I'd like us to build an overhead pick-and-place robot: a three-axis gantry that also grips and turns its load. Our customers are small machine shops that carry fixture pallets by hand between machining, washing and measuring stations. We'd sell about 50 a year. Build cost should stay under €30,000 without the control cabinet. We're a steel fabrication and machining shop, our mill reaches 2 m in one setting, and we can't grind the flanks of gear wheels.

Pallets weigh up to 50 kg, are up to 400 mm square and have their centre of mass about 150 mm below a lifting collar. The collar is 105 mm across and 12 mm thick, on a 75 mm neck with 25 mm free under it. We must reach collars anywhere in a 3 by 3 m area, 0.5 to 1.4 m above the floor, and put a pallet back within 0.5 mm. Going 3 m along either side should take 3.5 s at most, lifting 0.9 m 1.5 s, and a quarter turn either way about a second. Some customers will swap in their own tools, so give them an ISO 9409-1-63-4-M6 face. If the power fails, the load stays up and stays held.

It works indoors in a fenced cell on 400 V three-phase. The roof can't carry it, and the concrete can be 20 mm out of level. There's 5 by 5.5 m of floor and 4.2 m of headroom for everything that moves. Trolleys pass under the sides when it's stopped, so leave 1.8 m clear there. Customers' hoists lift 350 kg, so no single lift may be heavier.

# The design

**What a 50 kg pallet asks of each axis**

I set 1.875 m/s for both horizontal axes, with 1.5 m/s² along the runways (X) and 4 m/s² along the bridge (Y). Three metres then take 2.9 s and 2.1 s. The lift (Z) runs at 1.125 m/s and 2.5 m/s², so 0.9 m takes 1.25 s.

The estimated moving masses are 405 kg on X, 140 kg on Y and 90 kg on Z, pallet included. The forces are:
- X: 405 × 1.5 = 610 N
- Y: 140 × 4 = 560 N
- Z: 90 × (9.81 + 2.5) = 1,110 N

One servo size covers all three: 6 N m rated, 18 N m peak. Through a 5:1 worm gearbox of 85% efficiency and a 40 mm pinion it gives 6 × 5 × 0.85 / 0.02 = 1,275 N. Through 8:1 it gives 2,040 N on Z.

**Standing over the stations**

Four columns carry two runways, and one bridge runs between the runways' inner faces. A bridge on top of the runways would sit at least 120 mm higher and need a ram longer by as much.

Sway sizes the columns. Only the far runway guides the bridge sideways, so one column can take nearly all of the carriage's 560 N at 2.15 m. A 200 × 8 tube gives way by about 0.25 mm. A 150 × 8 tube would move almost 0.6 mm, more than the whole placing error allowed.

The bridge is a 140 × 5 tube. On its own it sags about 1.2 mm under the loaded carriage at mid-span. A 200 × 6 tube would be stiffer but weighs 36 kg/m against 21, and X would have to accelerate that. The sag repeats, so taught heights absorb it.

The columns stand on M20 anchors with nuts above and below the base plate. From the drawn height each corner can go 4 mm down and 29 mm up.

**Four metres of guide from a two-metre mill**

A 4 m ball screw is out: at 20 mm lead it would turn at 5,600 rpm, and a 32 mm screw of that length whips at about 240 rpm. Racks have no such limit. Profiled ball guides would need long, accurate beds and cost more than the budget suits. I use hardened V rails with grooved rollers on eccentric pins, which take up the play.

The rails sit on steel strips welded to the beams. Each strip is 1,960 mm long, so its seat and shoulder are milled in one setting after welding, when the beam has finished moving. The far rollers locate the bridge; the near ones float 2 mm each way, because two runways 4.3 m apart are never quite parallel. Counter rollers under the X rail stop the bridge from lifting.

Racks are straight-cut and their flat flanks are ground. Pinions are hobbed and case-hardened and keep hobbed flanks, with 0.1 mm of play. The 0.5 mm tolerance leaves room for that.

**One motor for both ends of the bridge**

Two synchronised X motors would add a servo, a gearbox and a drive. The cost aim decides for one gearbox at mid-bridge, turning both pinions through 40 × 3 tubes and bellows couplings. With the carriage at one end, the busier side carries about 8 N m under acceleration, which twists its tube by less than 0.03 mm at the pinion. At the motor's peak it carries 49 N m, and the couplings take 60.

**A ram that hangs far down**

The ram is a 1,675 mm aluminium extrusion with two steel rails on its back. A telescopic ram would save headroom, but 4.2 m is enough without the extra guides. The Z pinion overhangs its gearbox by 52 mm. At peak thrust its 30 mm shaft sees 6,510 N × 52 mm / 2,650 mm³ = 128 MPa. The notch at its shoulder about doubles that, which is still under half the 590 MPa or so at which the core of 16MnCr5 yields.

The motor's 9 N m brake holds 9 × 8 / 0.02 = 3,600 N, against 880 N of hanging weight.

X and Y end on 600 J shock absorbers. The loaded carriage brings about 440 J, including motor thrust, plus its rotor. On X, with the carriage at one end, the nearer absorber gets about 580 J in the same way, and its share of the rotor takes it slightly past its rating. Elastomer dampers end the Z stroke.

**Holding and turning the pallet**

Friction jaws would need about 4 kN of total squeeze to hold 616 N at a friction of 0.15. Four hooked fingers reach 9 mm under the collar instead. Their hooks lie outside their pivots, so the load pulls them shut. A Tr 12 × 2 screw rocks all four; its lead angle of 3.3°, against a friction angle of about 7°, locks it without power.

A 400 mm square pallet of 50 kg has an inertia of 1.33 kg m². The belt-driven wrist gives 12 N m, so a quarter turn takes 0.84 s. The shaft is hollow for the claw's lead and ends in the ISO face.

**Making fifty a year**

Beams are sawn hollow section, and steel plates and folded sheets are laser-cut. Roller housings are milled from 6061: twelve per machine is 600 a year, too few to repay a casting tool. X and Z share one housing shape, and one eccentric pin serves all twelve places. The extruded ram brings its rail pad and screw bosses with it. Rails and racks are C45, hardened where they are run on.

**Ten cables, three chains**

Cables enter at one column and run inside column, runway and bridge. X and Y use 150 × 50 chains, whose bend of about 142 mm radius is nearly 12 diameters of the 12 mm servo cable. Wrist and claw leads go on through a narrower chain and down the ram. Connectors at the beams let the chain leads be changed without opening a beam.

**Putting it up and keeping it running**

The columns are anchored and levelled, then the runways are bolted on. The bridge is built on the floor, hoisted from below until its pinions mesh, and hung on its rollers. The outer couplings are clamped only once it stands square. The carriage follows with its ram, then wrist, claw, trays and chains. The Z eccentrics are set before the Y gearbox goes on, as it covers one of their set screws. Split coupling hubs let a cross shaft come out sideways, and oiled felt gears lubricate the pinions and racks.

**Check against the brief**

- Reach: met, 3.3 × 3.3 m, with collars from about 0.44 to 1.64 m high.
- 50 kg: missed. It is carried at working accelerations, but not safely through a crash (below).
- Travel, lift and turn times: met by calculation, at 2.9, 1.25 and 0.84 s; with the 8:1 gearbox called for below, travel takes 3.3 s.
- Placing within 0.5 mm: to be tested. Tooth play is 0.1 mm, and the lowered ram bends more than 0.5 mm while accelerating, so it must settle first.
- Tool face and 400 V supply: met.
- Power failure: met, by the brakes and the locking screw.
- Floor and headroom: met, 4.4 × 5.0 m with a pallet turned cornerwise and 3.72 m high, with the buffers pressed home.
- Clear height under the sides: met under the runways, at 2.01 m. The raised claw hangs at about 1.6 m, so the control must park the ram clear of the two open ends.
- Uneven floor: met, 33 mm of setting.
- Heaviest lift: met, about 230 kg for the bridge or a runway.
- Cost: not costed. Parts and work have to be added up against the €30,000 before release. The single X motor, roller guides and welded beams serve it.

The weak spot is a runaway into the X or Y absorbers with a full load right down. Stopping in 50 mm means 35 m/s². On Y that puts about 17 kN on a lower Z roller rated at 18 kN static. On X it puts nearly 10 kN along the axis of each lower Y roller, which is rated at 8 kN that way. Either stop also puts 50 × 35 × 0.42 = 735 N m on the wrist shaft, or 530 MPa, which would bend it. That is the price of a small wrist and small rollers, but it could drop the pallet or the carriage, so I can't accept it. Before release X and Y must get the lift's 8:1 gearbox, with their motors held to the rated 6 N m to spare the X couplings: that cuts the crash loads to (5/8)² = 39% and keeps the X absorbers within their rating, at about 245 J plus the rotor's share, and 3 m still takes only 3 / 1.18 + 1.18 / 1.5 = 3.3 s. The wrist shaft would still see 287 N m, or 207 MPa. C45 yields at about 300 MPa, but the shaft's shoulder and its single bearing have yet to be worked out for that moment, and must grow if they can't take it. The model doesn't have this change yet: its X and Y still have the 5:1 gearboxes. What has to be worked out first is how the X chain's motion is modelled, because with 8:1 its lying links sank through the tray's open floor into a bracket.

design.py (build123d, millimetres) builds the pieces and their assembly, and ends with product, the parts list, where each made piece names the folder of its shop programs. Its other words: bodies: what moves as one, the first standing still; joins: how the copies of a body hold; joints: a tree, each at 0 in the pose drawn; loops: pins that close a linkage; couples: gears, screws, belts and cables; cables: drawn only; order: each copy with the way it comes from, and how far; show: about six seconds of the product at work; stands: false if it is held, hung or bolted down; mounted: what a wall, door or bench holds; carries: the load of its use; yearly: how many are made in a year; spec: the ratings, loads, sizes and flows of such a product; drives: what moves each axis; tools: tool points with their payload. Part 1 of 4:

FILE: design.py
"""Three-axis area gantry on four columns: rack drives, V rollers, energy chains and a four-finger claw on a turning wrist."""

import math
from functools import cache

from build123d import *


X, Y, Z = Vector(1, 0, 0), Vector(0, 1, 0), Vector(0, 0, 1)
SIDES = (-1, 1)
LOW = (Align.CENTER, Align.CENTER, Align.MIN)
PITCH = {4: 0.7, 5: 0.8, 6: 1, 8: 1.25, 10: 1.5, 12: 1.75, 16: 2, 20: 2.5, 25: 1.5, 36: 1.5}
TAP_DRILL = {4: 3.3, 5: 4.2, 6: 5, 8: 6.8, 10: 8.5, 12: 10.2, 16: 14, 20: 17.5}
CLEAR = {4: 4.5, 5: 5.5, 6: 6.6, 8: 9, 10: 11, 12: 13.5, 16: 18, 20: 22}
COUNTERBORE = {4: (8, 4.5), 5: (10, 5.5), 6: (11, 6.5), 8: (15, 8.5), 10: (18, 10.5)}  # across, deep
BEND_RADIUS = {3: 3, 4: 4, 8: 12}  # inside, by thickness
RUN_OUT = 3  # pitches of drilled hole under a blind thread
LEAD_IN = 0.5
EDGE_BREAK = 0.5  # on the cut edges of pieces that are too large to tumble
SLIP = 0.03  # off the shaft of a slip or running fit
BEARING_PRESS, DOWEL_PRESS = 0.01, 0.025  # interference; every bearing ring is also held between shoulders


def corners(a, b=None):
    """The corners of a centred rectangle a by b."""
    return [(i * a / 2, j * (b or a) / 2) for i in SIDES for j in SIDES]


def polar(r, angle, centre=(0, 0)):
    return centre[0] + r * math.cos(math.radians(angle)), centre[1] + r * math.sin(math.radians(angle))


def bolt_circle(d, first=45):
    return [polar(d / 2, first + 90 * k) for k in range(4)]


X_RANGE, Y_RANGE, Z_RANGE, WRIST_RANGE, GRIP_RANGE = [-1560, 1740], [-1680, 1620], [-600, 600], [-180, 180], [-4, 4]
OVERRUN, GRIP_OVERRUN = 25, 0.5

# Columns
COLUMN_X, RUNWAY_Y, HEIGHT = 1700, 2170, 2060
COLUMN, COLUMN_WALL, COLUMN_R = 200, 8, 20
PAD_D, PAD_H, PAD_EDGE, STUD_L = 65, 18, 4, 110
BASE, BASE_T, BASE_R, BASE_Z, BASE_HOLES, VENT = 370, 20, 30, 40, corners(310), 40
HEAD_L, HEAD_W, HEAD_R, HEAD_T, SEAT_T = 430, 220, 6, 15, 20
HEAD_HOLES, HEAD_WAY = corners(330, 90), 80
COLUMN_Z = BASE_Z + BASE_T
HEAD_Z = HEIGHT - SEAT_T - HEAD_T
COLUMN_L = HEAD_Z - COLUMN_Z
INLET_Z, INLET_HOLES, INLET_SIZE, INLET_FOOT = 300, corners(40, 130), (68, 112, 46), 5
WAY, SMALL_WAY = 54, 36  # cable holes, which pass the plugs
BULKHEAD_WAY, BULKHEAD_FLANGE, BULKHEAD_HOLES, BULKHEAD_BACK, BULKHEAD_H = 42, (56, 4), corners(46), 12, 32

# Runways
RUNWAY, RUNWAY_WALL, RUNWAY_R, RUNWAY_L = 150, 8, 16, 4040
RUNWAY_Z = HEIGHT + RUNWAY / 2
SIDE_HOLE, SIDE_HOLE_AT = 35, 850
CAP_T, CAP_HOLES, CAP_VENT = 15, [(side * 40, row * 36) for side in SIDES for row in (-1, 0, 1)], 20
STOP_T, STOP_W, STOP_EAR, STOP_REACH, STOP_R, STOP_BUFFER = 20, 110, 76, 155, 10, 125
ABSORBER_D, ABSORBER_BODY, ABSORBER_STROKE, ABSORBER_CAP, PLUNGER_D, ABSORBER_NUT = 36, 100, 50, 15, 30, (44, 8)
ABSORBER_L = ABSORBER_BODY + ABSORBER_STROKE + ABSORBER_CAP
X_STOP = RUNWAY_L / 2 + CAP_T + STOP_T - ABSORBER_L
BUFFER_D, BUFFER_L, BUFFER_THREAD, BUFFER_STUD = 54, 47, 12, 35
RUNWAY_OUTLET = -1000

# Rails and racks
MODULE, PRESSURE, PINION_TEETH, FELT_TEETH, BACKLASH = 2, 20, 20, 18, 0.1
TOOTH, ADDENDUM = math.pi * MODULE, 1.65  # the pinions' tips are topped, and bear on the racks' ground flanks only
PINION_R, FELT_R = MODULE * PINION_TEETH / 2, MODULE * FELT_TEETH / 2
RAIL_T, RAIL_H, RAIL_LAND, RACK_H, RAIL_HOLE_Y = 20, 36, 2, 30, 15
RAIL_TEETH, RAIL_L = 127, 797.8
RAIL_STEP = RAIL_TEETH * TOOTH
RAIL_PITCH = RAIL_STEP / 8
RAIL_HOLES = [(RAIL_PITCH * (k - 3.5), RAIL_HOLE_Y) for k in range(8)]
HEEL_T, HEEL_LOW, HEEL_HIGH, HEEL_SINK = 22, 5, 25, 11.5  # behind an X rail: its hard underside is its datum and the counter rollers' track
LONG_RUN = [RAIL_STEP * k for k in range(-2, 3)]
RAM_RAIL_TEETH, RAM_RAIL_L = 263, 1652
RAM_RAIL_SCREWS = [(100 * k, RAIL_HOLE_Y) for k in range(-8, 9)]
# Each rail lies against a seat and on a shoulder, both milled on the welded, stress-relieved beam.
STRIP_L, STRIP_RUN = 1960, [side * 10 * RAIL_PITCH for side in SIDES]  # two lengths, each one pass of the mill's table
STRIP_HOLES = [RAIL_PITCH * (k - 9.5) for k in range(20)]
RUNWAY_STRIP_T, RUNWAY_STRIP_H, LEDGE_T, LEDGE_H = 10, 30, 3, 8
BRIDGE_STRIP_T, BRIDGE_STRIP_H, BRIDGE_STRIP_W, STRIP_FOOT = 8, 35, 40, 7  # an angle, welded along heel and toe, below the rail
CAM_L, CAM_W, CAM_T, CAM_LEAD = 155, 20, 12, 35  # CAM_LEAD is from its switching edge to its first screw

# Roller units
ROLLER_D, ROLLER_W, ROLLER_ROOT, RING_D, RING_W, RING_BORE = 42, 18, 15, 20, 24, 12
ROLLER_OFF = RAIL_H + RAIL_LAND / 2 + ROLLER_ROOT  # from a rail's base to the roller's axis
HOUSING_L, HOUSING_FOOT, HOUSING_KNEE, HOUSING_CROWN, HOUSING_TOP, HOUSING_R = 76, 14, 10, 54, 27, 2
SHORT_REACH, LONG_REACH, CHEEK = 30, 50, 12
FORK_L, FORK_W, FORK_TOP, FORK_R = 49, 24.5, 23, 5.5
HOUSING_HOLES = [(side * 31, 2) for side in SIDES]
FIT_D, FIT_DEPTH, FIT_THREAD, FIT_WASHER_T = 9, 9.5, 16.5, 1.6  # DIN 609 M8: the fit bolts dowel each housing to its plate
PIN_D, PIN_END_D, PIN_END_L, THROW, PIN_HEX, PIN_HEX_L = 15, 10, 12, 0.75, 12, 6
WIPER_T, WIPER_W, WIPER_H, WIPER_LIP, WIPER_SCREW_Y, WIPER_PITCH, WIPER_THREAD = 14, 24, 26, 20, -9, 13, 8
FOLLOWER_D, FOLLOWER_W, FOLLOWER_GAP, FOLLOWER_STUD, FOLLOWER_SHANK = 40, 14, 2.5, 25, 12
KEEPER_W, KEEPER_UP, KEEPER_DOWN, KEEPER_T, KEEPER_HOLES = 50, 13, 46, 40, [(side * 15, -28) for side in SIDES]
KEEPER_SETTING, KEEPER_KEY = 1, (0, -26)  # it is set up or down along a key, which takes the shock absorber's blow

# Drives
GEARBOX, GEARBOX_T, WORM_OFF, MOTOR_FACE, HOLLOW_L = 96, 90, 45, 105, 91
SPIGOT, GEARBOX_HOLES = 56, corners(70)
SERVO, SERVO_L, SERVO_FLANGE, SERVO_SPIGOT, SERVO_HOLES, SERVO_SHAFT = 100, 245, 10, 95, bolt_circle(115), 19  # IEC 60072 flange F115
SERVO_SOCKET, SERVO_PLUG_L = (70, 0, 200), 65
TRAVEL_RATIO, LIFT_RATIO = 5, 8
SHAFT, COLLAR, PINION_AT, PINION_W = 25, 32, 52, 20  # on Y and Z the pinion ends 3 short of its rack's back
SHANK, SHANK_L, SEAT_L, SHANK_THREAD, SHANK_FILLET, SHOULDER, SHOULDER_L, PINION_NECK = 30, 89, 25, 24, 1.5, 40, 6, 34
SEAT_D = SHAFT + BEARING_PRESS  # k5
KEY, KEY_SUNK, KEY_IN = (32, 8, 7), 4, 20  # DIN 6885 A; KEY_IN is from the shaft's end to the key's middle
BEARING_D, BEARING_W, CLIP_GROOVE, CLIP_T = 47, 12, (49.5, 1.85), 1.75  # 6005 and DIN 472
SHAFT_GROOVE, SHAFT_CLIP_T = (23.9, 1.3), 1.2  # DIN 471
X_SHANK_L, X_BEARINGS, X_PINION_AT = 96, (-47, 13), 55  # outward from the end plate's inner face
X_COLLAR_AT = X_BEARINGS[1] + BEARING_W
CARTRIDGE_D, CARTRIDGE_L, CARTRIDGE_FLANGE, CARTRIDGE_T, CARTRIDGE_LIP, CARTRIDGE_NOSE = 60, 53, 88, 10, 42, 28
CARTRIDGE_HOLES, CARTRIDGE_SEAT = bolt_circle(74), BEARING_D - BEARING_PRESS  # M7
COUPLING_D, COUPLING_L, HUB_L, HUB_SLIT, HUB_SCREW, HUB_SEAT = 66, 100, 40, 1, 23, 10
HUBS = (HUB_L / 2, COUPLING_L - HUB_L / 2)
SLEEVE_L, SLEEVE_BORE, OUTER_SLEEVE_D = X_BEARINGS[1] - X_BEARINGS[0] - BEARING_W, 25.2, 46.8
END_WASHER = (42, 10.5, 10)
CENTRE_COLLAR = 25
CENTRE_HALF = (HOLLOW_L + CENTRE_COLLAR) / 2
CROSS_D, CROSS_WALL, STUB_L, STUB_COLLAR, STUB_PLUG, STUB_PLUG_D = 40, 3, 42, 14, 20, 33.7
SENSOR_L, SENSOR_GAP, SENSOR_PLUG_L = 100, 2.5, 32  # each switch finds a cam, on Z a slot, just beyond either end of its stroke

# Bridge
BRIDGE_X, BRIDGE_Z, BRIDGE, BRIDGE_WALL, BRIDGE_R = -67, 2160, 140, 5, 10
BRIDGE_TOP = BRIDGE_Z + BRIDGE / 2
PLATE_T, PLATE_R, FLANGE_T = 25, 10, 17  # the flanges are faced square and to length after welding
X_RAIL_BACK = RUNWAY_Y - RUNWAY / 2 - RUNWAY_STRIP_T - HEEL_T
X_RAIL_Z = HEIGHT + RUNWAY - RAIL_H
END_OUT = X_RAIL_BACK - RAIL_T / 2 - SHORT_REACH
END_IN = END_OUT - PLATE_T
BRIDGE_L = 2 * (END_IN - FLANGE_T)
FLANGE_HOLES, FLANGE_DOWELS = corners(90, 106), [(side * 45, 0) for side in SIDES]
FLANGE_SLOT = 10  # the dowel nearer the pinion locates the end plate; the other only clocks it, in a slot along their line
END_BACK, END_FRONT, END_LOW, END_HIGH, END_NOTCH = -263, 242, -105, 90, (-183, -150, 65)
X_BASE = X_RAIL_Z - BRIDGE_Z
X_ROLLERS = [(u, X_BASE + ROLLER_OFF) for u in (END_BACK + 40, END_FRONT - 40)]
X_KEEPERS = [(side * (X_STOP - OVERRUN - KEEPER_W / 2) - BRIDGE_X - end, X_BASE + HEEL_LOW - FOLLOWER_D / 2) for side, end in zip(SIDES, X_RANGE)]
X_PINION = (-123, X_BASE + MODULE - PINION_R)
X_SENSOR, Y_BUFFER = (-173, X_BASE + RAIL_HOLE_Y), (90, -14)
LUG, LUG_T, LUG_Y = 2 * (-X_PINION[0] - BRIDGE / 2), 15, CENTRE_HALF - CENTRE_COLLAR
STUB_ENDS = (CENTRE_HALF + COUPLING_L - HUB_L, END_IN - X_SHANK_L - COUPLING_L + 2 * HUB_L)
CROSS_L = STUB_ENDS[1] - STUB_ENDS[0] - 2 * (STUB_L + STUB_COLLAR)
BRIDGE_INLET, BRIDGE_OUTLET = (-32, 1920), (-32, -190)  # in the top and the bottom

# Carriage; places on its plate are along the bridge from the ram's centre, and up from the bridge's
CARRIAGE_X, RAM_Y = 10, -5
CARRIAGE_LEFT, CARRIAGE_RIGHT, CARRIAGE_LOW, CARRIAGE_HIGH = -173, 306, -160, 175
CARRIAGE_HORN, CARRIAGE_NOTCH = ((103, 208), (88, 240)), (258, 50)
Y_RAIL_BACK = CARRIAGE_X - LONG_REACH - RAIL_T / 2
Y_RAIL_BASE, Z_RAIL_BASE = BRIDGE / 2 + STRIP_FOOT, 23
Y_ROLLERS = [(u, side * (Y_RAIL_BASE + ROLLER_OFF)) for u in (-130, 267) for side in SIDES]
Z_ROLLERS = [(side * (Z_RAIL_BASE + ROLLER_OFF), v) for side in SIDES for v in (-115, 185)]
Y_STOPS = {side: abs(RAM_Y + edge + end) + OVERRUN for side, edge, end in zip(SIDES, (CARRIAGE_LEFT, CARRIAGE_NOTCH[0]), Y_RANGE)}
Y_PITCH_LINE, Z_PITCH_LINE = Y_RAIL_BASE + RACK_H - MODULE, Z_RAIL_BASE + MODULE
Y_PINION, Y_SENSOR = (194, Y_PITCH_LINE + PINION_R), (185, -Y_RAIL_BASE - RAIL_HOLE_Y)
Z_PINION, Z_SENSOR = (Z_PITCH_LINE - PINION_R, 190), (0, 125)
X_FELT, Y_FELT, Z_FELT = (polar(PINION_R + FELT_R, angle, pinion) for pinion, angle in ((X_PINION, 270), (Y_PINION, 90), (Z_PINION, 266)))
RAM_STOP_AT, RAM_STOP_T, RAM_STOP_STEM, RAM_STOP_BAR, RAM_STOP_SCREWS = -97, 30, (-50, 120), (66, 120), (-30, 35, 100)
RAM_STOP_HOLES = [(RAM_STOP_AT, v) for v in RAM_STOP_SCREWS]
EDGE_THREAD = 20
POST, POST_WALL, POST_R, POST_L, POST_X, FOOT_T = 60, 3, 6, 465, 40, 8
POST_Y = RAM_Y + CARRIAGE_LEFT + POST / 2
LEG_W, LEG_T, LEG_LOW, LEG_TOP = 54, 12, 75, 168
LEG_HOLES = [(side * 17, v) for side in SIDES for v in (88, 148)]
POST_Z = BRIDGE_Z + LEG_TOP + FOOT_T
POST_HOLE, POST_HOLE_Z, POST_WAY_Z = 40, 45, 140

# Ram
RAM, RAM_WALL, RAM_R, RAM_L, RAM_Z = 90, 6, 5, 1675, 1360
RAM_X = CARRIAGE_X + PLATE_T + SHORT_REACH + RAIL_T / 2 + RAM / 2
RAM_TOP = RAM_Z + RAM_L
RAM_BOSS, RAM_BACK_BOSS, RAM_INNER_R, RAM_HOLES, RAM_THREAD = 17, 24, 3, corners(72), 16
RAM_RAIL_HOLES = [(side * (Z_RAIL_BASE + y), RAM_L / 2 + x) for side in SIDES for x, y in RAM_RAIL_SCREWS]
RAM_PAD, RAM_PAD_T, RAM_PAD_R, RAM_RIB = 100, 22, 2, 2  # the rails' seats are milled into a wide pad, and leave a rib as their shoulder
RAM_INLET, RAM_OUTLET = RAM_L - 26, 246
RAM_MARK, RAM_MARK_AT = (60, 20), 40
RAM_MARKS = [BRIDGE_Z + Z_SENSOR[1] - RAM_Z - end - side * RAM_MARK_AT for side, end in zip(SIDES, Z_RANGE)]
RAM_STOP_ENDS = (RAM_Z + Z_RANGE[1] - BRIDGE_Z + BUFFER_L + OVERRUN, RAM_TOP + Z_RANGE[0] - BRIDGE_Z - BUFFER_L - OVERRUN)
RAM_CAP_T, RAM_CAP_HOLE, RAM_CAP_TAB, RAM_BUFFER, EAR_R, EAR_FILLET = 20, 30, (12, 90), (8, RAM_STOP_AT), 30, 7
TOOL_T, TOOL_BACK, TOOL_NOSE = 20, -58, 80

# Wrist
BELT_CENTRES, PULLEY_W, BELT_W, BELT_T = 90, 20, 15, 1.7
MOTOR_PULLEY, WRIST_PULLEY = (37, 24), (49.8, 32)  # HTD 5M: across, teeth
MOTOR_D, MOTOR_L, MOTOR_HEAD, MOTOR_HEAD_L, MOTOR_PILOT, MOTOR_HOLES, MOTOR_SHAFT = 62, 230, 80, 35, 44, bolt_circle(70), 12
MOTOR_SCREWS = [(BELT_CENTRES + x, y) for x, y in MOTOR_HOLES]
BELT_SETTING, ACCESS_HOLE = (-4, 1), 6  # the motor slides to slacken and tension the belt; its screws are reached through the case
CASE_H, CASE_R, CASE_NOSE, CASE_SLOPE, CASE_ROOM, CASE_DEPTH = 52, 14, 62, 20, (58, 50), 23
CASE_HOLES = [(x, side * y) for x, y in ((-48, 18), (54, 35)) for side in SIDES]
CASE_DOWELS, CASE_SINK, DOWEL_DEPTH = [(0, side * 37) for side in SIDES], 27, 10
DOWEL_SLOT = 8  # one dowel locates the case in a hole of the tool plate; the other only clocks it, in a slot along their line
CASE_Z = RAM_Z - TOOL_T - CASE_H
WINDOW_AT, WINDOW = 80, (58, 38)  # under the motor's pulley: the belt is led on and its tension tried through it
COVER, COVER_T, COVER_R, COVER_AT, COVER_THREAD, COVER_HOLES = (72, 60), 3, 8, 38, 9, [(0, side * 25) for side in SIDES]
TOOL_D, TOOL_CIRCLE, TOOL_PILOT, TOOL_RECESS, TOOL_FLANGE_T, TOOL_GAP = 80, 63, 40, 6, 12, 1  # ISO 9409-1-63-4-M6
TOOL_HOLES, TOOL_DOWEL = bolt_circle(TOOL_CIRCLE, 0), polar(TOOL_CIRCLE / 2, 45)
THRUST_D, THRUST_W, THRUST_Z, THRUST_LIP, THRUST_GROOVE, THRUST_CLIP_T = 52, 20.6, 3, 46, (55, 2.15), 2  # 3205 in a J7 seat, and DIN 472
WRIST_FACE = -THRUST_Z - TOOL_GAP - TOOL_FLANGE_T  # places on the wrist's shaft are up from its bearing's lower face
WRIST_BORE, WRIST_PULLEY_Z, WRIST_SEAT, WRIST_RELIEF, WRIST_TOP, WRIST_NUT = 14, 27, 46, (22.7, 2.5), 56, (38, 7)
TOP_ROOM, TOOL_WAY = (42, 9), 20
SPACER_L, SMALL_KEY, SMALL_KEY_SUNK = WRIST_PULLEY_Z - THRUST_W, (14, 4, 4), 2.5
SMALL_KEY_Z = WRIST_PULLEY_Z + PULLEY_W / 2

# Claw
CLAW, CLAW_R, CLAW_H, CLAW_ROOM, CLAW_FLOOR = 76, 14, 119, 50, 30
LID_T, LID_PILOT, LID_PLUG, LID_SINK, LID_PLAY = 8, 5, 3, 8, 0.1
CLAW_Z = CASE_Z + THRUST_Z + WRIST_FACE - LID_T - CLAW_H
GRIP_MOTOR_L, GRIP_MOTOR_HOLES, OUTPUT_L, OUTPUT_PILOT, OUTPUT_HOLES = 52, bolt_circle(27), 2, (8, 3), bolt_circle(23)
GRIP_MOTOR_Z = CLAW_H - LID_PLUG - GRIP_MOTOR_L
SPINDLE_D, SPINDLE_PITCH, SPINDLE_L, SPINDLE_FLANGE, SPINDLE_RELIEF = 12, 2, 42, (35, 9), (9.4, 4)  # Tr 12 x 2, which locks itself
ARM_W, ARM_H, ARM_FILLET, SLOT_W, PIVOT_R, PIVOT_Z, PIVOT_D, GUIDE_Z = 30, 26, 12, 15.4, 33, 12, 6, 47
FINGER_ANGLES, GUIDE_ANGLE, NIPPLE_AT = (45, 135, 225, 315), -45, (CLAW / 2, -12, 60)
YOKE_BORE, YOKE_D, YOKE_LOW, YOKE_TOP, YOKE_NECK, YOKE_GROOVE, YOKE_WAY = 40, 39.7, -11, 13, 19, 10.3, (13, 10.5)  # up from the pivots
NUT_PLAY, NUT_BOSS, NUT_THREAD_TOP, NUT_CUP, NUT_SLOT, NUT_HOLES = 0.08, 39, 36, 38, (6.2, 3.5), bolt_circle(27)
NUT_LOW = CLAW_FLOOR - PIVOT_Z - GRIP_RANGE[0] + GRIP_OVERRUN  # the nut stops on the floor of its bore
NUT_HIGH = GRIP_MOTOR_Z - PIVOT_Z - GRIP_RANGE[1] - GRIP_OVERRUN  # and on the motor's face
FINGER_T, LEVER, BALL_D, NECK_W, NECK_FILLET, BOSS_D, FINGER_R, FINGER_BORE = 15, 18, 10, 7, 3.5, 18, 2.5, 6.05
FINGER_OUTLINE = [(-5, -5), (36, -38), (40, -80), (31, -88), (31, -94), (42, -100), (43, -119), (31, -121), (31, -128), (54, -128), (60, -118), (50, -30), (3, 7)]

# Trays and energy chains; places across a tray are outward from its chain's centre
TRAY_L, TRAY_H, TRAY_T, TRAY_WALL, TRAY_FOOT, TRAY_LIP = 2700, 100, 3, 95, 60, 18
DUCT_WALL, DUCT_FOOT, DUCT_LIP, TRAY_SCREW, DUCT_SCREW = 157, 52, 23, 83, 122
BRACKET_W, BRACKET_H, BRACKET_TIP, BRACKET_EYE, BRACKET_EYES = 25, 30, 225, 10, (-54, -18, 18, 54, 160, 200)
BRACKET_R = 1  # the corners of the extruded bar
X_BRACKET_ROOT, X_BRACKET_SCREWS, X_BRACKETS = -260, (-240, -185), (-1330, 0, 1330)
Y_BRACKET_ROOT, Y_BRACKET_SCREWS, Y_BRACKETS = -178, (-165, -132), (-1330, 0, 1130)
RIVET_NUT_D, RIVET_NUT_HEAD = 11, 1.5  # M8
X_TRAY, Y_TRAY = Vector(670, 2390, HEIGHT), Vector(-248, 710, BRIDGE_TOP + RIVET_NUT_HEAD + BRACKET_H)
WIDE, NARROW = (65, 50, 150, 7), (47, 38, 85, 8)  # pitch, height, width, hinges in the half turn
CHAIN_CHEEK, CHAIN_BAR, CHAIN_END, CHAIN_SCREW, CHAIN_EDGE, CHAIN_SWING = 8, 5, 45, 32, 20, 36
CHAIN_SOLE, CHAIN_SAG, GRIP_AT, GRIP_T = 1, 0.8, 18, 8
WIDE_FOOT, NARROW_FOOT = (size[1] / 2 + CHAIN_SOLE for size in (WIDE, NARROW))
# The lying runs start far enough back in their trays for the chains to follow until the shock absorbers bottom
X_CHAIN, X_LINKS = Vector(140, X_TRAY.Y, X_TRAY.Z + TRAY_T + WIDE_FOOT), (13, 15)  # first pin; links in the fixed and the moving run
Y_CHAIN, Y_LINKS = Vector(Y_TRAY.X, -45, Y_TRAY.Z + TRAY_T + WIDE_FOOT), (14, 15)
Z_CHAIN, Z_LINKS = Vector(216, POST_Y - POST / 2 + NARROW_FOOT, 2581), (8, 16)
ANCHORS = (X_CHAIN.X - CHAIN_SCREW - X_TRAY.X, Y_CHAIN.Y - CHAIN_SCREW - Y_TRAY.Y)
WIDE_SCREW = WIDE[2] / 2 - CHAIN_EDGE
DUCT_HOLES = sorted({(side * at, DUCT_SCREW) for at in X_BRACKETS + Y_BRACKETS for side in SIDES})
TRAY_HOLES = [(x, TRAY_SCREW) for x, _ in DUCT_HOLES] + [(side * at, WIDE_SCREW) for at in ANCHORS for side in SIDES]
WALL_HOLE, WALL_HOLE_Z, WALL_HOLES = 9, 45, [50 + 270 * k for k in range(-4, 5)]
WIDE_RISE, NARROW_RISE = (size[0] / math.tan(math.pi / 2 / size[3]) for size in (WIDE, NARROW))

# Chain drivers; places on them are along the shelf from the chain's centre, and up from the shelf's top
DRIVER_T, MAST_T, SHELF_W, SHELF_WINDOW, SHELF_SILL, RELIEF_W, RELIEF_DEPTH = 4, 8, 70, 86, 17, 10, 4
DRIVER_BEND, MAST_BEND = (BEND_RADIUS[t] + t for t in (DRIVER_T, MAST_T))
X_DRIVER = Vector(0, X_TRAY.Y, X_TRAY.Z + TRAY_T + WIDE_RISE)
X_MAST, X_MAST_TOP, X_ARM_END, X_ARM_LOW = (END_IN - X_TRAY.Y, END_IN + 90 - X_TRAY.Y), 128, 80, -36
X_MAST_FOOT = BRIDGE_Z + END_HIGH - X_DRIVER.Z
X_FOOT_AT, X_FOOT_SCREWS = X_MAST[0] + PLATE_T / 2, (20, 50)
X_SHELF_SCREW = X_DRIVER.X - X_CHAIN.X - WIDE[0] * (X_LINKS[0] - X_LINKS[1]) + CHAIN_SCREW
Y_DRIVER = Vector(Y_TRAY.X, POST_Y - POST / 2 - DRIVER_T, Y_TRAY.Z + TRAY_T + WIDE_RISE)
Y_MAST, Y_MAST_TOP, Y_ARM_END, Y_ARM_LOW = (POST_X - POST / 2 - Y_TRAY.X, 510), 85, -172, -46
Y_SHELF_SCREW = Y_CHAIN.Y + WIDE[0] * (Y_LINKS[0] - Y_LINKS[1]) - CHAIN_SCREW - Y_DRIVER.Y
NARROW_SCREWS = [side * (NARROW[2] / 2 - CHAIN_EDGE) for side in SIDES]
Z_ANCHOR_HOLES = [(Z_CHAIN.X + at - Y_DRIVER.X, Z_CHAIN.Z + CHAIN_SCREW - Y_DRIVER.Z) for at in NARROW_SCREWS]
Z_DRIVER = Vector(Z_CHAIN.X, Z_CHAIN.Y + NARROW_RISE + NARROW_FOOT + MAST_T, RAM_TOP)
Z_TAB, Z_TAB_L, Z_TAB_LOW, Z_WEB_HALF, Z_WEB_LOW = (-81, -51), 60, -45, 44, -68
CAP_TAB_HOLES = [(30, y) for y in (61, 79)]
Z_TAB_HOLES = [(RAM_X + x - Z_DRIVER.X, Z_DRIVER.Y - RAM_Y - y) for x, y in CAP_TAB_HOLES]
Z_WEB_HOLES = [(at, Z_CHAIN.Z + NARROW[0] * (Z_LINKS[1] - Z_LINKS[0]) + CHAIN_SCREW - RAM_TOP) for at in NARROW_SCREWS]

# Cables: diameter, lane across a wide chain, and place in the round bundle
HARNESS = {
    "bridge earth": (5, -39, (-6.5, -13.5)),
    "x servo": (12, -30, (-13, -4)),
    "wrist": (8, -19, (-9, 8)),
    "grip": (5, -12, (-3, 14)),
    "x switch": (5, -6, (-1, 8)),
    "y servo": (12, 4, (0, -4)),
    "y switch": (5, 14, (5, 8)),
    "z switch": (5, 20, (11, 8)),
    "z servo": (12, 30, (13, -4)),
    "carriage earth": (5, 39, (6.5, -13.5)),
}
NARROW_LANES = {"wrist": -4, "grip": 5}
BUNDLE_BEND, CABLE_BEND = 55, 3.3  # mm, and diameters
TERMINAL_T, TERMINAL_REACH, TERMINAL_D, EARTH_WASHER_T, EARTH_THREAD = 1.7, 18, 5.5, 0.7, 12
FRAME_EARTH = (-18, 40)  # under the base connector
BRIDGE_EARTH, CARRIAGE_EARTH = (LUG / 2, 0, LUG_T / 2), (125, CARRIAGE_HIGH, PLATE_T / 2)

END_FITTED = [(u + x, v + y) for u, v in X_ROLLERS for x, y in HOUSING_HOLES]
END_KEEPER_HOLES = [(u + x, v + y) for u, v in X_KEEPERS for x, y in KEEPER_HOLES]
END_TOP_HOLES = [X_DRIVER.X - at - BRIDGE_X for at in X_FOOT_SCREWS]
Y_FITTED = [(u + x, v + math.copysign(y, v)) for u, v in Y_ROLLERS for x, y in HOUSING_HOLES]
Z_FITTED = [(u + math.copysign(y, u), v + x) for u, v in Z_ROLLERS for x, y in HOUSING_HOLES]
CARRIAGE_TAPPED = [Y_FELT, Z_FELT, *[(POST_Y - RAM_Y + u, v) for u, v in LEG_HOLES]]


# Features that many pieces share


def frame(origin, z=Z, x=None):
    """A place whose own z, and x if it matters, point as given."""
    return Location(Plane(origin=origin, z_dir=z, x_dir=x))


def tapped(d, depth):
    """A blind tapped hole at each current location."""
    CounterBoreHole(TAP_DRILL[d] / 2, d / 2, depth, depth + RUN_OUT * PITCH[d])


def sunk(d, depth=None):
    """A counterbored clearance hole for a cap screw at each current location."""
    CounterBoreHole(CLEAR[d] / 2, COUNTERBORE[d][0] / 2, depth or COUNTERBORE[d][1])


def disc(d, z0, z1, mode=Mode.ADD):
    """A round step from z0 to z1 at each current location."""
    with Locations((0, 0, z0)):
        Cylinder(d / 2, z1 - z0, align=LOW, mode=mode)


def bore(d, z0, z1):
    disc(d, z0, z1, Mode.SUBTRACT)


def rims(builder, d, *heights):
    """The round edges of diameter d at those heights."""
    return [e for e in builder.edges().filter_by(GeomType.CIRCLE) if abs(e.radius - d / 2) < 1e-3 and any(abs(e.arc_center.Z - z) < 1e-3 for z in heights)]


def break_rims(plate):
    """Chamfers both rims of a plate that has no holes yet."""
    chamfer(plate.faces().filter_by(Plane.XY).edges(), EDGE_BREAK)


def break_long_edges(sheet, t):
    """Chamfers the cut faces that run along the bends of a folded sheet, but for its reliefs."""
    sizes = [(face, face.bounding_box().size) for face in sheet.faces().filter_by(GeomType.PLANE)]
    cut = ShapeList(face for face, size in sizes if abs(size.Y + size.Z - t) < 1e-3 and size.X > RELIEF_W + t)
    chamfer(cut.edges().filter_by(Axis.X), EDGE_BREAK)


def keyseat(at, key=KEY, floor=SHAFT / 2 - KEY_SUNK):
    """The outline of closed keyways on the +x side of a shaft, on their floor."""
    with BuildSketch(Plane.YZ.offset(floor)) as seat:
        with Locations(*[(0, z) for z in at]):
            SlotOverall(key[0], key[1], rotation=90)
    return seat.sketch


def hub_keyway(z0, z1, width=KEY[1], top=SHAFT / 2 + 3.3):
    with Locations((top / 2, 0, z0)):
        Box(top, width, z1 - z0, align=LOW, mode=Mode.SUBTRACT)


def box_section(size, wall, radius, plane=Plane.XY):
    with BuildSketch(plane) as section:
        RectangleRounded(size, size, radius)
        RectangleRounded(size - 2 * wall, size - 2 * wall, radius - wall, mode=Mode.SUBTRACT)
    return section.sketch


def gear_outline(teeth, backlash):
    """Involute teeth, one of them centred on +x."""
    pitch_r = MODULE * teeth / 2
    base_r, root_r, tip_r = pitch_r * math.cos(math.radians(PRESSURE)), pitch_r - 1.25 * MODULE, pitch_r + ADDENDUM

    def involute(r):
        return math.tan(math.acos(base_r / r)) - math.acos(base_r / r)

    flank = [(r, math.degrees((TOOTH / 2 - backlash) / (2 * pitch_r) + involute(pitch_r) - involute(r)))
             for r in (base_r, (base_r + pitch_r) / 2, pitch_r, (pitch_r + tip_r) / 2, tip_r)]
    foot, tip, step = flank[0][1], flank[-1][1], 360 / teeth
    with BuildSketch() as outline:
        with BuildLine():
            for at in (step * k for k in range(teeth)):
                for side in SIDES:
                    points = [polar(r, at + side * half) for r, half in flank]
                    Line(polar(root_r, at + side * foot), points[0])
                    ThreePointArc(*points[:3])
                    ThreePointArc(*points[2:])
                CenterArc((0, 0), tip_r, at - tip, 2 * tip)
                CenterArc((0, 0), root_r, at + foot, step - 2 * foot)
        make_face()
    return outline.sketch


def fold(plane, corner, web, flange, length, t):
    """The section of a bend and its flange. web and flange are the signs of the ways, up and across, in which they leave the outer corner."""
    (u, v), outer = corner, BEND_RADIUS[t] + t
    with BuildSketch(plane) as section:
        with Locations((u + flange * outer, v + web * outer)):
            Circle(outer)
            Circle(BEND_RADIUS[t], mode=Mode.SUBTRACT)
        with Locations((u + flange * outer / 2, v + web * outer / 2)):
            Rectangle(outer, outer, mode=Mode.INTERSECT)
        with Locations((u + flange * (length + outer) / 2, v + web * t / 2)):
            Rectangle(length - outer, t)
    return section.sketch


# Columns and runways


@cache
def make_floor_pad():
    with BuildPart() as pad:
        disc(PAD_D, 0, PAD_H)
        chamfer(rims(pad, PAD_D, PAD_H), PAD_EDGE)
        Hole(20 / 2)
    return pad.part


@cache
def make_base_plate():
    with BuildPart() as plate:
        with BuildSketch():
            RectangleRounded(BASE, BASE, BASE_R)
        extrude(amount=BASE_T)
        break_rims(plate)
        Hole(VENT / 2)
        with Locations(*BASE_HOLES):
            Hole(CLEAR[20] / 2)
    return plate.part


@cache
def make_column():
    with BuildPart() as column:
        extrude(box_section(COLUMN, COLUMN_WALL, COLUMN_R), amount=COLUMN_L)
    return column.part


@cache
def make_feed_column():
    with BuildPart() as column:
        add(make_column())
        with Locations(frame((0, COLUMN / 2, INLET_Z), Y, X)):
            Hole(WAY / 2, 2 * COLUMN_WALL)
            with Locations(*INLET_HOLES):
                Hole(5 / 2, 2 * COLUMN_WALL)
            with Locations(FRAME_EARTH):
                Hole(6 / 2, 2 * COLUMN_WALL)
    return column.part


def head_plate(thickness, hole):
    with BuildPart() as plate:
        with BuildSketch():
            RectangleRounded(HEAD_L, HEAD_W, HEAD_R)
        extrude(amount=thickness)
        break_rims(plate)
        Hole(HEAD_WAY / 2)
        with Locations(*HEAD_HOLES):
            Hole(hole / 2)
    return plate.part


@cache
def make_head_plate():
    return head_plate(HEAD_T, CLEAR[16])


@cache
def make_seat_plate():
    return head_plate(SEAT_T, 16)


def runway_rail_holes(inner):
    """Tapped in line with the strips' holes, in the wall on that side."""
    return [(at + x, inner * RUNWAY / 2, X_RAIL_Z + RAIL_HOLE_Y - RUNWAY_Z) for at in STRIP_RUN for x in STRIP_HOLES]


def runway_beam(inner):
    with BuildPart() as beam:
        extrude(box_section(RUNWAY, RUNWAY_WALL, RUNWAY_R, Plane.YZ), amount=RUNWAY_L / 2, both=True)
        with Locations(*[frame((side * SIDE_HOLE_AT, 0, 0), Y) for side in SIDES]):
            Hole(SIDE_HOLE / 2)
        with Locations(*[frame(at, Y * inner) for at in runway_rail_holes(inner)]):
            Hole(8 / 2, RUNWAY_WALL)
    return beam.part


@cache
def make_runway():
    return runway_beam(1)


RUNWAY_BRACKET_HOLES = [(X_TRAY.X + x, X_TRAY.Y + y - RUNWAY_Y) for x in X_BRACKETS for y in X_BRACKET_SCREWS]
RUNWAY_SOCKET = frame((RUNWAY_OUTLET, RUNWAY / 2, 0), Y, X)


def bulkhead_holes(wall):
    Hole(BULKHEAD_WAY / 2, 2 * wall)
    with Locations(*BULKHEAD_HOLES):
        Hole(4 / 2, 2 * wall)


@cache
def make_feed_runway():
    with BuildPart() as beam:
        add(runway_beam(-1))
        with Locations(frame((-COLUMN_X, 0, -RUNWAY / 2), -Z)):
            Hole(WAY / 2, 2 * RUNWAY_WALL)
        with Locations(RUNWAY_SOCKET):
            bulkhead_holes(RUNWAY_WALL)
        with Locations(*[(x, y, -RUNWAY / 2) for x, y in RUNWAY_BRACKET_HOLES]):
            Hole(8 / 2, 2 * RUNWAY_WALL)
    return beam.part


@cache
def make_runway_cap():
    with BuildPart() as cap:
        with BuildSketch():
            RectangleRounded(RUNWAY, RUNWAY, RUNWAY_R)
        extrude(amount=CAP_T)
        Hole(CAP_VENT / 2)
        with Locations(*CAP_HOLES):
            Hole(10 / 2)
    return cap.part


@cache
def make_stop_plate():
    half = STOP_W / 2
    with BuildPart() as plate:
        with BuildSketch() as outline:
            Polygon((-half, -half), (RUNWAY / 2, -half), (STOP_REACH, -STOP_EAR / 2), (STOP_REACH, STOP_EAR / 2), (RUNWAY / 2, half), (-half, half), align=None)
            fillet(outline.vertices(), STOP_R)
        extrude(amount=STOP_T)
        Hole(CAP_VENT / 2)
        with Locations(*[(x, y, STOP_T) for x, y in CAP_HOLES]):
            sunk(10)
        with Locations((STOP_BUFFER, 0)):
            Hole(ABSORBER_D / 2)  # M36 x 1.5
    return plate.part


# Rails and racks


def strip(thickness, height, shoulder, seat=(0, 0)):
    """A bar behind a rail. seat is the y and z of the corner that the rail lies in; shoulder is how high and how far the metal under it stands."""
    y, z = seat
    with BuildPart() as bar:
        with Locations((-STRIP_L / 2, y - shoulder[0], z - thickness)):
            Box(STRIP_L, height, thickness, align=Align.MIN)
            Box(STRIP_L, shoulder[0], thickness + shoulder[1], align=Align.MIN)
        with Locations(*[(x, RAIL_HOLE_Y, z) for x in STRIP_HOLES]):
            Hole(8 / 2, thickness)
    return bar.part


@cache
def make_runway_strip():
    return strip(RUNWAY_STRIP_T, RUNWAY_STRIP_H, (LEDGE_H, LEDGE_T), (HEEL_LOW, -HEEL_T))


@cache
def make_bridge_strip():
    return strip(BRIDGE_STRIP_T, BRIDGE_STRIP_H, (STRIP_FOOT, BRIDGE_STRIP_W - BRIDGE_STRIP_T))


def tooth_gaps(teeth):
    """The gaps of a rack whose tips lie on y = 0; each length ends in half a gap."""
    slope = math.tan(math.radians(PRESSURE))
    mouth, root, depth = TOOTH / 4 + MODULE * slope, TOOTH / 4 - 1.25 * MODULE * slope, 2.25 * MODULE
    with BuildSketch() as gaps:  # without the cutter's root radius
        with GridLocations(TOOTH, 0, teeth + 1, 1):
            Polygon((-mouth, 0), (mouth, 0), (root, depth), (-root, depth), align=None)
    return gaps.sketch


def rail(length, height, holes, vee=True, teeth=0, heel=False):
    with BuildPart() as bar:
        Box(length, height, RAIL_T, align=(Align.CENTER, Align.MIN, Align.MIN))
        chamfer(bar.edges().filter_by(Axis.X).group_by(Axis.Y)[0], EDGE_BREAK)
        if vee:
            chamfer(bar.edges().filter_by(Axis.X).group_by(Axis.Y)[-1], (RAIL_T - RAIL_LAND) / 2)
        if heel:
            with Locations((-length / 2, HEEL_LOW, -HEEL_T)):
                Box(length, HEEL_HIGH - HEEL_LOW, HEEL_T, align=Align.MIN)
        with Locations(*[(x, y, RAIL_T) for x, y in holes]):
            sunk(8, heel * HEEL_SINK)
        if teeth:
            extrude(tooth_gaps(teeth), amount=RAIL_T, mode=Mode.SUBTRACT)
    return bar.part


@cache
def make_plain_rail():
    return rail(RAIL_L, RAIL_H, RAIL_HOLES)


@cache
def make_toothed_rail():
    return rail(RAIL_L, RAIL_H, RAIL_HOLES, teeth=RAIL_TEETH, heel=True)


@cache
def make_rack():
    return rail(RAIL_L, RACK_H, RAIL_HOLES, vee=False, teeth=RAIL_TEETH)


@cache
def make_plain_ram_rail():
    return rail(RAM_RAIL_L, RAIL_H, RAM_RAIL_SCREWS)


@cache
def make_toothed_ram_rail():
    return rail(RAM_RAIL_L, RAIL_H, RAM_RAIL_SCREWS, teeth=RAM_RAIL_TEETH)


CAM_HOLES = [(0, 0), (RAIL_PITCH, 0)]


@cache
def make_limit_cam():
    with BuildPart() as cam:
        with Locations((CAM_L / 2 - CAM_LEAD, 0)):
            Box(CAM_L, CAM_W, CAM_T, align=LOW)
        with Locations(*[(x, y, CAM_T) for x, y in CAM_HOLES]):
            sunk(8)
    return cam.part


# Roller units


def housing_height(reach):
    return reach + RING_W / 2 + CHEEK


def fork_centre(reach):
    """The roller's inner ring is clamped on the inner cheek, so the fork's play lies at the outer one."""
    return reach + (FORK_W - RING_W) / 2


def roller_housing(reach):
    """A fork that stands on its plate and holds the roller at that reach from it; the rail lies toward -y."""
    half, top = HOUSING_L / 2, housing_height(reach)
    with BuildPart() as housing:
        with BuildSketch() as outline:
            Polygon((-half, -HOUSING_FOOT), (half, -HOUSING_FOOT), (half, HOUSING_KNEE), (HOUSING_CROWN / 2, HOUSING_TOP),
                    (-HOUSING_CROWN / 2, HOUSING_TOP), (-half, HOUSING_KNEE), align=None)
            fillet(outline.vertices(), HOUSING_R)
        extrude(amount=top)
        with BuildSketch(Plane.XZ.offset(HOUSING_FOOT)):
            with Locations((0, fork_centre(reach))):
                RectangleRounded(FORK_L, FORK_W, FORK_R)
        extrude(amount=-HOUSING_FOOT - FORK_TOP, mode=Mode.SUBTRACT)
        chamfer(housing.faces().sort_by(Axis.Y)[0].inner_wires()[0].edges(), LEAD_IN)
        bore(PIN_D, reach, top)
        bore(PIN_END_D, 0, reach)
        chamfer(rims(housing, PIN_D, top), LEAD_IN)
        with Locations(*HOUSING_HOLES):
            Hole(FIT_D / 2)
        chamfer(rims(housing, FIT_D, top), LEAD_IN)
        with Locations(frame((0, HOUSING_TOP, top - CHEEK / 2), Y)):
            Hole(6 / 2, HOUSING_TOP)
        with Locations(*[frame((end * half, WIPER_SCREW_Y, reach + side * WIPER_PITCH / 2), X * end) for end in SIDES for side in SIDES]):
            tapped(4, WIPER_THREAD)
    return housing.part


@cache
def make_short_roller_housing():
    return roller_housing(SHORT_REACH)


@cache
def make_long_roller_housing():
    return roller_housing(LONG_REACH)


@cache
def make_eccentric_pin():
    half = RING_W / 2
    with BuildPart() as pin:
        disc(PIN_END_D - SLIP, -half - PIN_END_L, -half)
        chamfer(rims(pin, PIN_END_D - SLIP, -half - PIN_END_L), LEAD_IN)
        with Locations((THROW, 0)):
            disc(RING_BORE - SLIP, -half, half)
        disc(PIN_D - SLIP, half, half + CHEEK)
        with BuildSketch(Plane.XY.offset(half + CHEEK)):
            RegularPolygon(PIN_HEX / 2, 6, major_radius=False)
        extrude(amount=PIN_HEX_L)
        Hole(CLEAR[6] / 2)  # for the screw that draws its shoulder onto the roller's inner ring
    return pin.part


def keeper_keyway(at=(0, 0), slide=0, play=0):
    with BuildSketch() as way:
        with Locations(Vector(at) + Vector(KEEPER_KEY)):
            SlotOverall(KEY[0] + 2 * slide, KEY[1] + play, rotation=90)
    return way.sketch


@cache
def make_keeper():
    with BuildPart() as keeper:
        with Locations((0, (KEEPER_UP - KEEPER_DOWN) / 2)):
            Box(KEEPER_W, KEEPER_UP + KEEPER_DOWN, KEEPER_T, align=LOW)
        Hole(12 / 2)  # reamed for the stud's shank, then M12 x 1.5
        with Locations(*KEEPER_HOLES):
            Hole(10 / 2)
        extrude(keeper_keyway(), amount=KEY_SUNK, mode=Mode.SUBTRACT)
    return keeper.part


# Bridge and its drive


BRIDGE_BRACKET_HOLES = [(Y_TRAY.X - u - BRIDGE_X, Y_TRAY.Y + y) for y in Y_BRACKETS for u in Y_BRACKET_SCREWS]
BRIDGE_SOCKETS = [frame((*BRIDGE_INLET, BRIDGE / 2), Z, X), frame((*BRIDGE_OUTLET, -BRIDGE / 2), -Z, X)]


@cache
def make_bridge_beam():
    with BuildPart() as beam:
        extrude(box_section(BRIDGE, BRIDGE_WALL, BRIDGE_R, Plane.XZ), amount=BRIDGE_L / 2, both=True)
        with Locations(*[frame((0, side * SIDE_HOLE_AT, 0), X) for side in SIDES]):
            Hole(SIDE_HOLE / 2)
        with Locations(*BRIDGE_SOCKETS):
            bulkhead_holes(BRIDGE_WALL)
        with Locations(*[(x, y, BRIDGE / 2) for x, y in BRIDGE_BRACKET_HOLES]):
            Hole(RIVET_NUT_D / 2, 2 * BRIDGE_WALL)
    return beam.part


@cache
def make_bridge_flange():
    with BuildPart() as flange:
        with BuildSketch():
            RectangleRounded(BRIDGE, BRIDGE, BRIDGE_R)
        extrude(amount=FLANGE_T)
        Hole(VENT / 2)
        with Locations(*FLANGE_HOLES):
            Hole(12 / 2)
        with Locations(*[(x, y, FLANGE_T) for x, y in FLANGE_DOWELS]):
            CounterSinkHole((8 - DOWEL_PRESS) / 2, 8 / 2 + LEAD_IN, counter_sink_angle=90)
    return flange.part


@cache
def make_gearbox_lug():
    with BuildPart() as lug:
        with BuildSketch() as outline:
            Rectangle(LUG, LUG)
            fillet(outline.vertices().group_by(Axis.Y)[-1], PLATE_R)
        extrude(amount=LUG_T)
        Hole(SPIGOT / 2)
        chamfer(rims(lug, SPIGOT, 0), LEAD_IN)
        with Locations(*GEARBOX_HOLES):
            Hole(CLEAR[8] / 2)
        with Locations(frame(BRIDGE_EARTH, X)):
            tapped(6, EARTH_THREAD)
    return lug.part

def flange_slot():
    with BuildSketch() as slot:
        with Locations(FLANGE_DOWELS[1]):
            SlotOverall(FLANGE_SLOT, 8 + SLIP)
    return slot.sketch


@cache
def make_end_plate():
    back, front, floor = END_NOTCH
    with BuildPart() as plate:
        with BuildSketch() as outline:
            Polygon((END_BACK, END_LOW), (END_FRONT, END_LOW), (END_FRONT, END_HIGH), (front, END_HIGH),
                    (front, floor), (back, floor), (back, END_HIGH), (END_BACK, END_HIGH), align=None)
            fillet(outline.vertices(), PLATE_R)
        extrude(amount=PLATE_T)
        break_rims(plate)
        extrude(flange_slot(), amount=PLATE_T, mode=Mode.SUBTRACT)
        chamfer([edge for face in plate.faces().filter_by(Plane.XY) for edge in face.inner_wires()[0].edges()], LEAD_IN)
        with Locations(X_PINION):
            Hole(SPIGOT / 2)
            with Locations(*CARTRIDGE_HOLES):
                Hole(6 / 2)
        with Locations(FLANGE_DOWELS[0]):
            Hole(8 / 2)
        with Locations(*END_FITTED):
            Hole(FIT_D / 2)
        chamfer([edge for d in (SPIGOT, 8, FIT_D) for edge in rims(plate, d, 0, PLATE_T)], LEAD_IN)
        with Locations(*FLANGE_HOLES):
            Hole(CLEAR[12] / 2)
        with Locations(X_FELT):
            Hole(8 / 2)
        with Locations(*X_ROLLERS):
            Hole(6 / 2)
        for at in X_KEEPERS:
            extrude(keeper_keyway(at, KEEPER_SETTING, SLIP), amount=PLATE_T, mode=Mode.SUBTRACT)
        with Locations(*END_KEEPER_HOLES):
            Hole(10 / 2 + KEEPER_SETTING)
        with Locations(X_SENSOR):
            Hole(12 / 2)  # M12 x 1
        with Locations(Y_BUFFER):
            Hole(ABSORBER_D / 2)  # M36 x 1.5
        with Locations(*[frame((u, END_HIGH, PLATE_T / 2), Y) for u in END_TOP_HOLES]):
            tapped(8, EDGE_THREAD)
    return plate.part


@cache
def make_pinion_shaft():
    with BuildPart() as shaft:
        disc(SHANK - SLIP, -SHANK_L, -SEAT_L)
        chamfer(rims(shaft, SHANK - SLIP, -SHANK_L), 2 * LEAD_IN)
        disc(SHANK, -SEAT_L, 0)
        disc(SHOULDER, 0, SHOULDER_L)
        fillet(rims(shaft, SHANK, 0), SHANK_FILLET)
        disc(PINION_NECK, SHOULDER_L, PINION_AT - PINION_W / 2)
        extrude(Plane.XY.offset(PINION_AT - PINION_W / 2) * gear_outline(PINION_TEETH, BACKLASH), amount=PINION_W, dir=Z)
        extrude(keyseat([KEY_IN - SHANK_L], floor=SHANK / 2 - KEY_SUNK), amount=KEY[2], mode=Mode.SUBTRACT)
        with Locations(frame((0, 0, -SHANK_L), -Z)):
            tapped(10, SHANK_THREAD)
    return shaft.part


@cache
def make_bridge_pinion_shaft():
    """Its end is plain: the coupling is clamped on it once the bridge stands square."""
    with BuildPart() as shaft:
        disc(SHAFT - SLIP, -X_SHANK_L, X_BEARINGS[0] - SHAFT_GROOVE[1])
        chamfer(rims(shaft, SHAFT - SLIP, -X_SHANK_L), 2 * LEAD_IN)
        disc(SHAFT_GROOVE[0], X_BEARINGS[0] - SHAFT_GROOVE[1], X_BEARINGS[0])
        disc(SEAT_D, X_BEARINGS[0], X_COLLAR_AT)
        disc(COLLAR, X_COLLAR_AT, X_PINION_AT - PINION_W / 2)
        extrude(Plane.XY.offset(X_PINION_AT - PINION_W / 2) * gear_outline(PINION_TEETH, BACKLASH), amount=PINION_W, dir=Z)
    return shaft.part


@cache
def make_bearing_housing():
    with BuildPart() as housing:
        disc(CARTRIDGE_D, -CARTRIDGE_L, -CARTRIDGE_T)
        disc(CARTRIDGE_FLANGE, -CARTRIDGE_T, 0)
        disc(SPIGOT - SLIP, 0, CARTRIDGE_NOSE)
        Hole(CARTRIDGE_LIP / 2)
        bore(CARTRIDGE_SEAT, -CARTRIDGE_L, X_COLLAR_AT)
        bore(CLIP_GROOVE[0], X_BEARINGS[0] - CLIP_GROOVE[1], X_BEARINGS[0])
        chamfer(rims(housing, CARTRIDGE_SEAT, -CARTRIDGE_L) + rims(housing, SPIGOT - SLIP, CARTRIDGE_NOSE), LEAD_IN)
        with Locations(*CARTRIDGE_HOLES):
            Hole(CLEAR[6] / 2)
    return housing.part


def ring(outside, inside, length, z0=0):
    with BuildPart() as part:
        disc(outside, z0, z0 + length)
        bore(inside, z0, z0 + length)
    return part.part


@cache
def make_shaft_sleeve():
    return ring(COLLAR, SLEEVE_BORE, SLEEVE_L)


@cache
def make_bearing_spacer():
    return ring(OUTER_SLEEVE_D, CARTRIDGE_LIP, SLEEVE_L)


@cache
def make_pinion_washer():
    return ring(*END_WASHER)


CENTRE_END = CENTRE_HALF + HUB_L
CENTRE_KEYS, WHEEL_KEY = (KEY_IN - CENTRE_END, CENTRE_END - KEY_IN), LUG_Y - GEARBOX_T / 2


@cache
def make_centre_shaft():
    with BuildPart() as shaft:
        disc(SHAFT - SLIP, -CENTRE_END, CENTRE_END)
        chamfer(rims(shaft, SHAFT - SLIP, -CENTRE_END, CENTRE_END), 2 * LEAD_IN)
        disc(SHANK - SLIP, -CENTRE_HALF, LUG_Y)
        disc(SHOULDER, LUG_Y, CENTRE_HALF)
        extrude(keyseat([WHEEL_KEY], floor=SHANK / 2 - KEY_SUNK), amount=KEY[2], mode=Mode.SUBTRACT)
        extrude(keyseat(CENTRE_KEYS), amount=KEY[2], mode=Mode.SUBTRACT)
    return shaft.part


@cache
def make_shaft_stub():
    end = STUB_L + STUB_COLLAR + STUB_PLUG
    with BuildPart() as stub:
        disc(SHAFT - SLIP, 0, STUB_L)
        disc(CROSS_D, STUB_L, STUB_L + STUB_COLLAR)
        disc(STUB_PLUG_D, STUB_L + STUB_COLLAR, end)
        chamfer(rims(stub, SHAFT - SLIP, 0) + rims(stub, STUB_PLUG_D, end), 2 * LEAD_IN)
        extrude(keyseat([KEY_IN]), amount=KEY[2], mode=Mode.SUBTRACT)
    return stub.part


CROSS_VENT, CROSS_VENT_AT = 4, 60


@cache
def make_cross_tube():
    with BuildPart() as tube:
        add(ring(CROSS_D, CROSS_D - 2 * CROSS_WALL, CROSS_L))
        with Locations(frame((0, 0, CROSS_VENT_AT), X)):
            Hole(CROSS_VENT / 2)  # vent for welding, through both walls for balance
    return tube.part


# Carriage


@cache
def make_carriage_plate():
    left, right, low, high = CARRIAGE_LEFT, CARRIAGE_RIGHT, CARRIAGE_LOW, CARRIAGE_HIGH
    (notch, half), horn = CARRIAGE_NOTCH, CARRIAGE_HORN[0][0]
    with BuildPart() as plate:
        with BuildSketch() as outline:
            Polygon(
                (left, low), (right, low), (right, -half), (notch, -half), (notch, half), (right, half), (right, high),
                (horn, high), *CARRIAGE_HORN, *[(-u, v) for u, v in reversed(CARRIAGE_HORN)], (-horn, -low), (left, -low), align=None,
            )
            fillet(outline.vertices(), PLATE_R)
        extrude(amount=PLATE_T)
        break_rims(plate)
        with Locations(Y_PINION, Z_PINION):
            Hole(SPIGOT / 2)
            with Locations(*GEARBOX_HOLES):
                Hole(CLEAR[8] / 2)
        chamfer(rims(plate, SPIGOT, 0, PLATE_T), LEAD_IN)
        with Locations(*CARRIAGE_TAPPED):
            Hole(8 / 2)
        with Locations(Y_SENSOR, Z_SENSOR):
            Hole(12 / 2)  # M12 x 1
        with Locations(*RAM_STOP_HOLES):
            Hole(10 / 2)
        with Locations(frame(CARRIAGE_EARTH, Y)):
            tapped(6, EARTH_THREAD)
        with Locations(*[frame((u, v, 0), -Z) for u, v in Y_FITTED], *[frame((u, v, PLATE_T)) for u, v in Z_FITTED]):
            CounterBoreHole(8 / 2, FIT_D / 2, FIT_DEPTH)
            CounterSinkHole(FIT_D / 2, FIT_D / 2 + LEAD_IN, FIT_DEPTH, counter_sink_angle=90)
        with Locations(*Y_ROLLERS, *Z_ROLLERS):
            Hole(6 / 2)
    return plate.part


@cache
def make_ram_stop():
    (bottom, top), (inner, outer), (low, high) = RAM_STOP_STEM, RAM_STOP_BAR, RAM_STOP_ENDS
    with BuildPart() as stop:
        with BuildSketch() as outline:
            Polygon((0, bottom), (inner, bottom), (inner, low), (outer, low), (outer, high), (inner, high), (inner, top), (0, top), align=None)
            fillet(outline.vertices().filter_by_position(Axis.X, inner, outer), EAR_FILLET)
        extrude(amount=RAM_STOP_T)
        with Locations(*[frame((0, v, RAM_STOP_T / 2), -X) for v in RAM_STOP_SCREWS]):
            Hole(CLEAR[10] / 2)
    return stop.part


@cache
def make_post():
    with BuildPart() as post:
        extrude(box_section(POST, POST_WALL, POST_R), amount=POST_L)
        with Locations(frame((0, -POST / 2, POST_HOLE_Z), -Y)):
            Hole(POST_HOLE / 2, 2 * POST_WALL)
        with Locations(frame((0, 0, POST_WAY_Z), X)):
            Hole(SMALL_WAY / 2)
    return post.part


@cache
def make_post_foot():
    with BuildPart() as foot:
        with BuildSketch():
            RectangleRounded(POST, POST, POST_R)
        extrude(amount=FOOT_T)
    return foot.part


@cache
def make_post_leg():
    with BuildPart() as leg:
        with BuildSketch() as outline:
            with Locations((0, (LEG_LOW + LEG_TOP) / 2)):
                Rectangle(LEG_W, LEG_TOP - LEG_LOW)
            fillet(outline.vertices().group_by(Axis.Y)[0], POST_R)
        extrude(amount=LEG_T)
        with Locations(*LEG_HOLES):
            Hole(CLEAR[8] / 2)
    return leg.part


# Ram, wrist and claw


@cache
def ram_section():
    wall, boss, back = RAM / 2 - RAM_WALL, RAM / 2 - RAM_BOSS, RAM_BACK_BOSS - RAM / 2
    half = [(wall, boss), (boss, boss), (boss, wall), (back, wall), (back, boss), (-wall, boss)]
    with BuildSketch() as room:
        Polygon(*half, *[(x, -y) for x, y in reversed(half)], align=None)
        fillet(room.vertices(), RAM_INNER_R)
    with BuildSketch() as section:
        side = [(RAM / 2, RAM / 2), (RAM_PAD_T - RAM / 2, RAM / 2), (RAM_PAD_T - RAM / 2, RAM_PAD / 2), (-RAM / 2 - RAM_RIB, RAM_PAD / 2)]
        Polygon(*side, *[(x, -y) for x, y in reversed(side)], align=None)
        fillet(section.vertices().filter_by(lambda v: v.X < 0), RAM_PAD_R)
        fillet(section.vertices().group_by(Axis.X)[-1], RAM_R)
        add(room.sketch, mode=Mode.SUBTRACT)
    return section.sketch


RAM_WAYS = [((0, RAM / 2, RAM_INLET), Y), ((RAM / 2, 0, RAM_OUTLET), X)]


def ram_marks(at):
    """The slots in the ram's back that its switch finds."""
    return keyseat(at, RAM_MARK, -RAM / 2 - RAM_RIB)


@cache
def make_ram():
    with BuildPart() as ram:
        extrude(ram_section(), amount=RAM_L)
        with Locations(*[(-RAM / 2 - RAM_RIB, side * (Z_RAIL_BASE + RAIL_H / 2)) for side in SIDES]):
            Box(2 * RAM_RIB, RAIL_H, RAM_L, align=LOW, mode=Mode.SUBTRACT)
        extrude(ram_marks(RAM_MARKS), amount=RAM_RIB + RAM_WALL, mode=Mode.SUBTRACT)
        with Locations(*[frame((-RAM / 2, y, z), -X) for y, z in RAM_RAIL_HOLES]):
            tapped(8, RAM_THREAD)
        with Locations(frame((0, 0, 0), -Z, X), frame((0, 0, RAM_L))):
            with Locations(*RAM_HOLES):
                tapped(8, EDGE_THREAD)
        with Locations(*[frame(at, way) for at, way in RAM_WAYS]):
            Hole(SMALL_WAY / 2, 2 * RAM_WALL)
    return ram.part


def ear(buffer):
    """The corners of the ear that carries a buffer beside the ram; its front edge runs on to the ram's corner."""
    x, y = buffer
    return [(x - EAR_R, -RAM / 2), (x - EAR_R, y - EAR_R), (x + EAR_R, y - EAR_R)]


@cache
def make_ram_cap():
    half, (tab_x, tab_y) = RAM / 2, RAM_CAP_TAB
    with BuildPart() as cap:
        with BuildSketch() as outline:
            Polygon((-half - RAIL_T, -half), *ear(RAM_BUFFER), (half, -half), (half, tab_y), (tab_x, tab_y), (tab_x, half), (-half - RAIL_T, half), align=None)
            tip = outline.vertices().group_by(Axis.Y)[0]
            fillet(outline.vertices() - tip, EAR_FILLET)
            fillet(outline.vertices().group_by(Axis.Y)[0], BUFFER_D / 2)
        extrude(amount=RAM_CAP_T)
        Hole(RAM_CAP_HOLE / 2)
        with Locations(*[(x, y, RAM_CAP_T) for x, y in RAM_HOLES]):
            sunk(8)
        with Locations(RAM_BUFFER):
            Hole(CLEAR[BUFFER_THREAD] / 2)
        with Locations(*CAP_TAB_HOLES):
            Hole(6 / 2)
    return cap.part
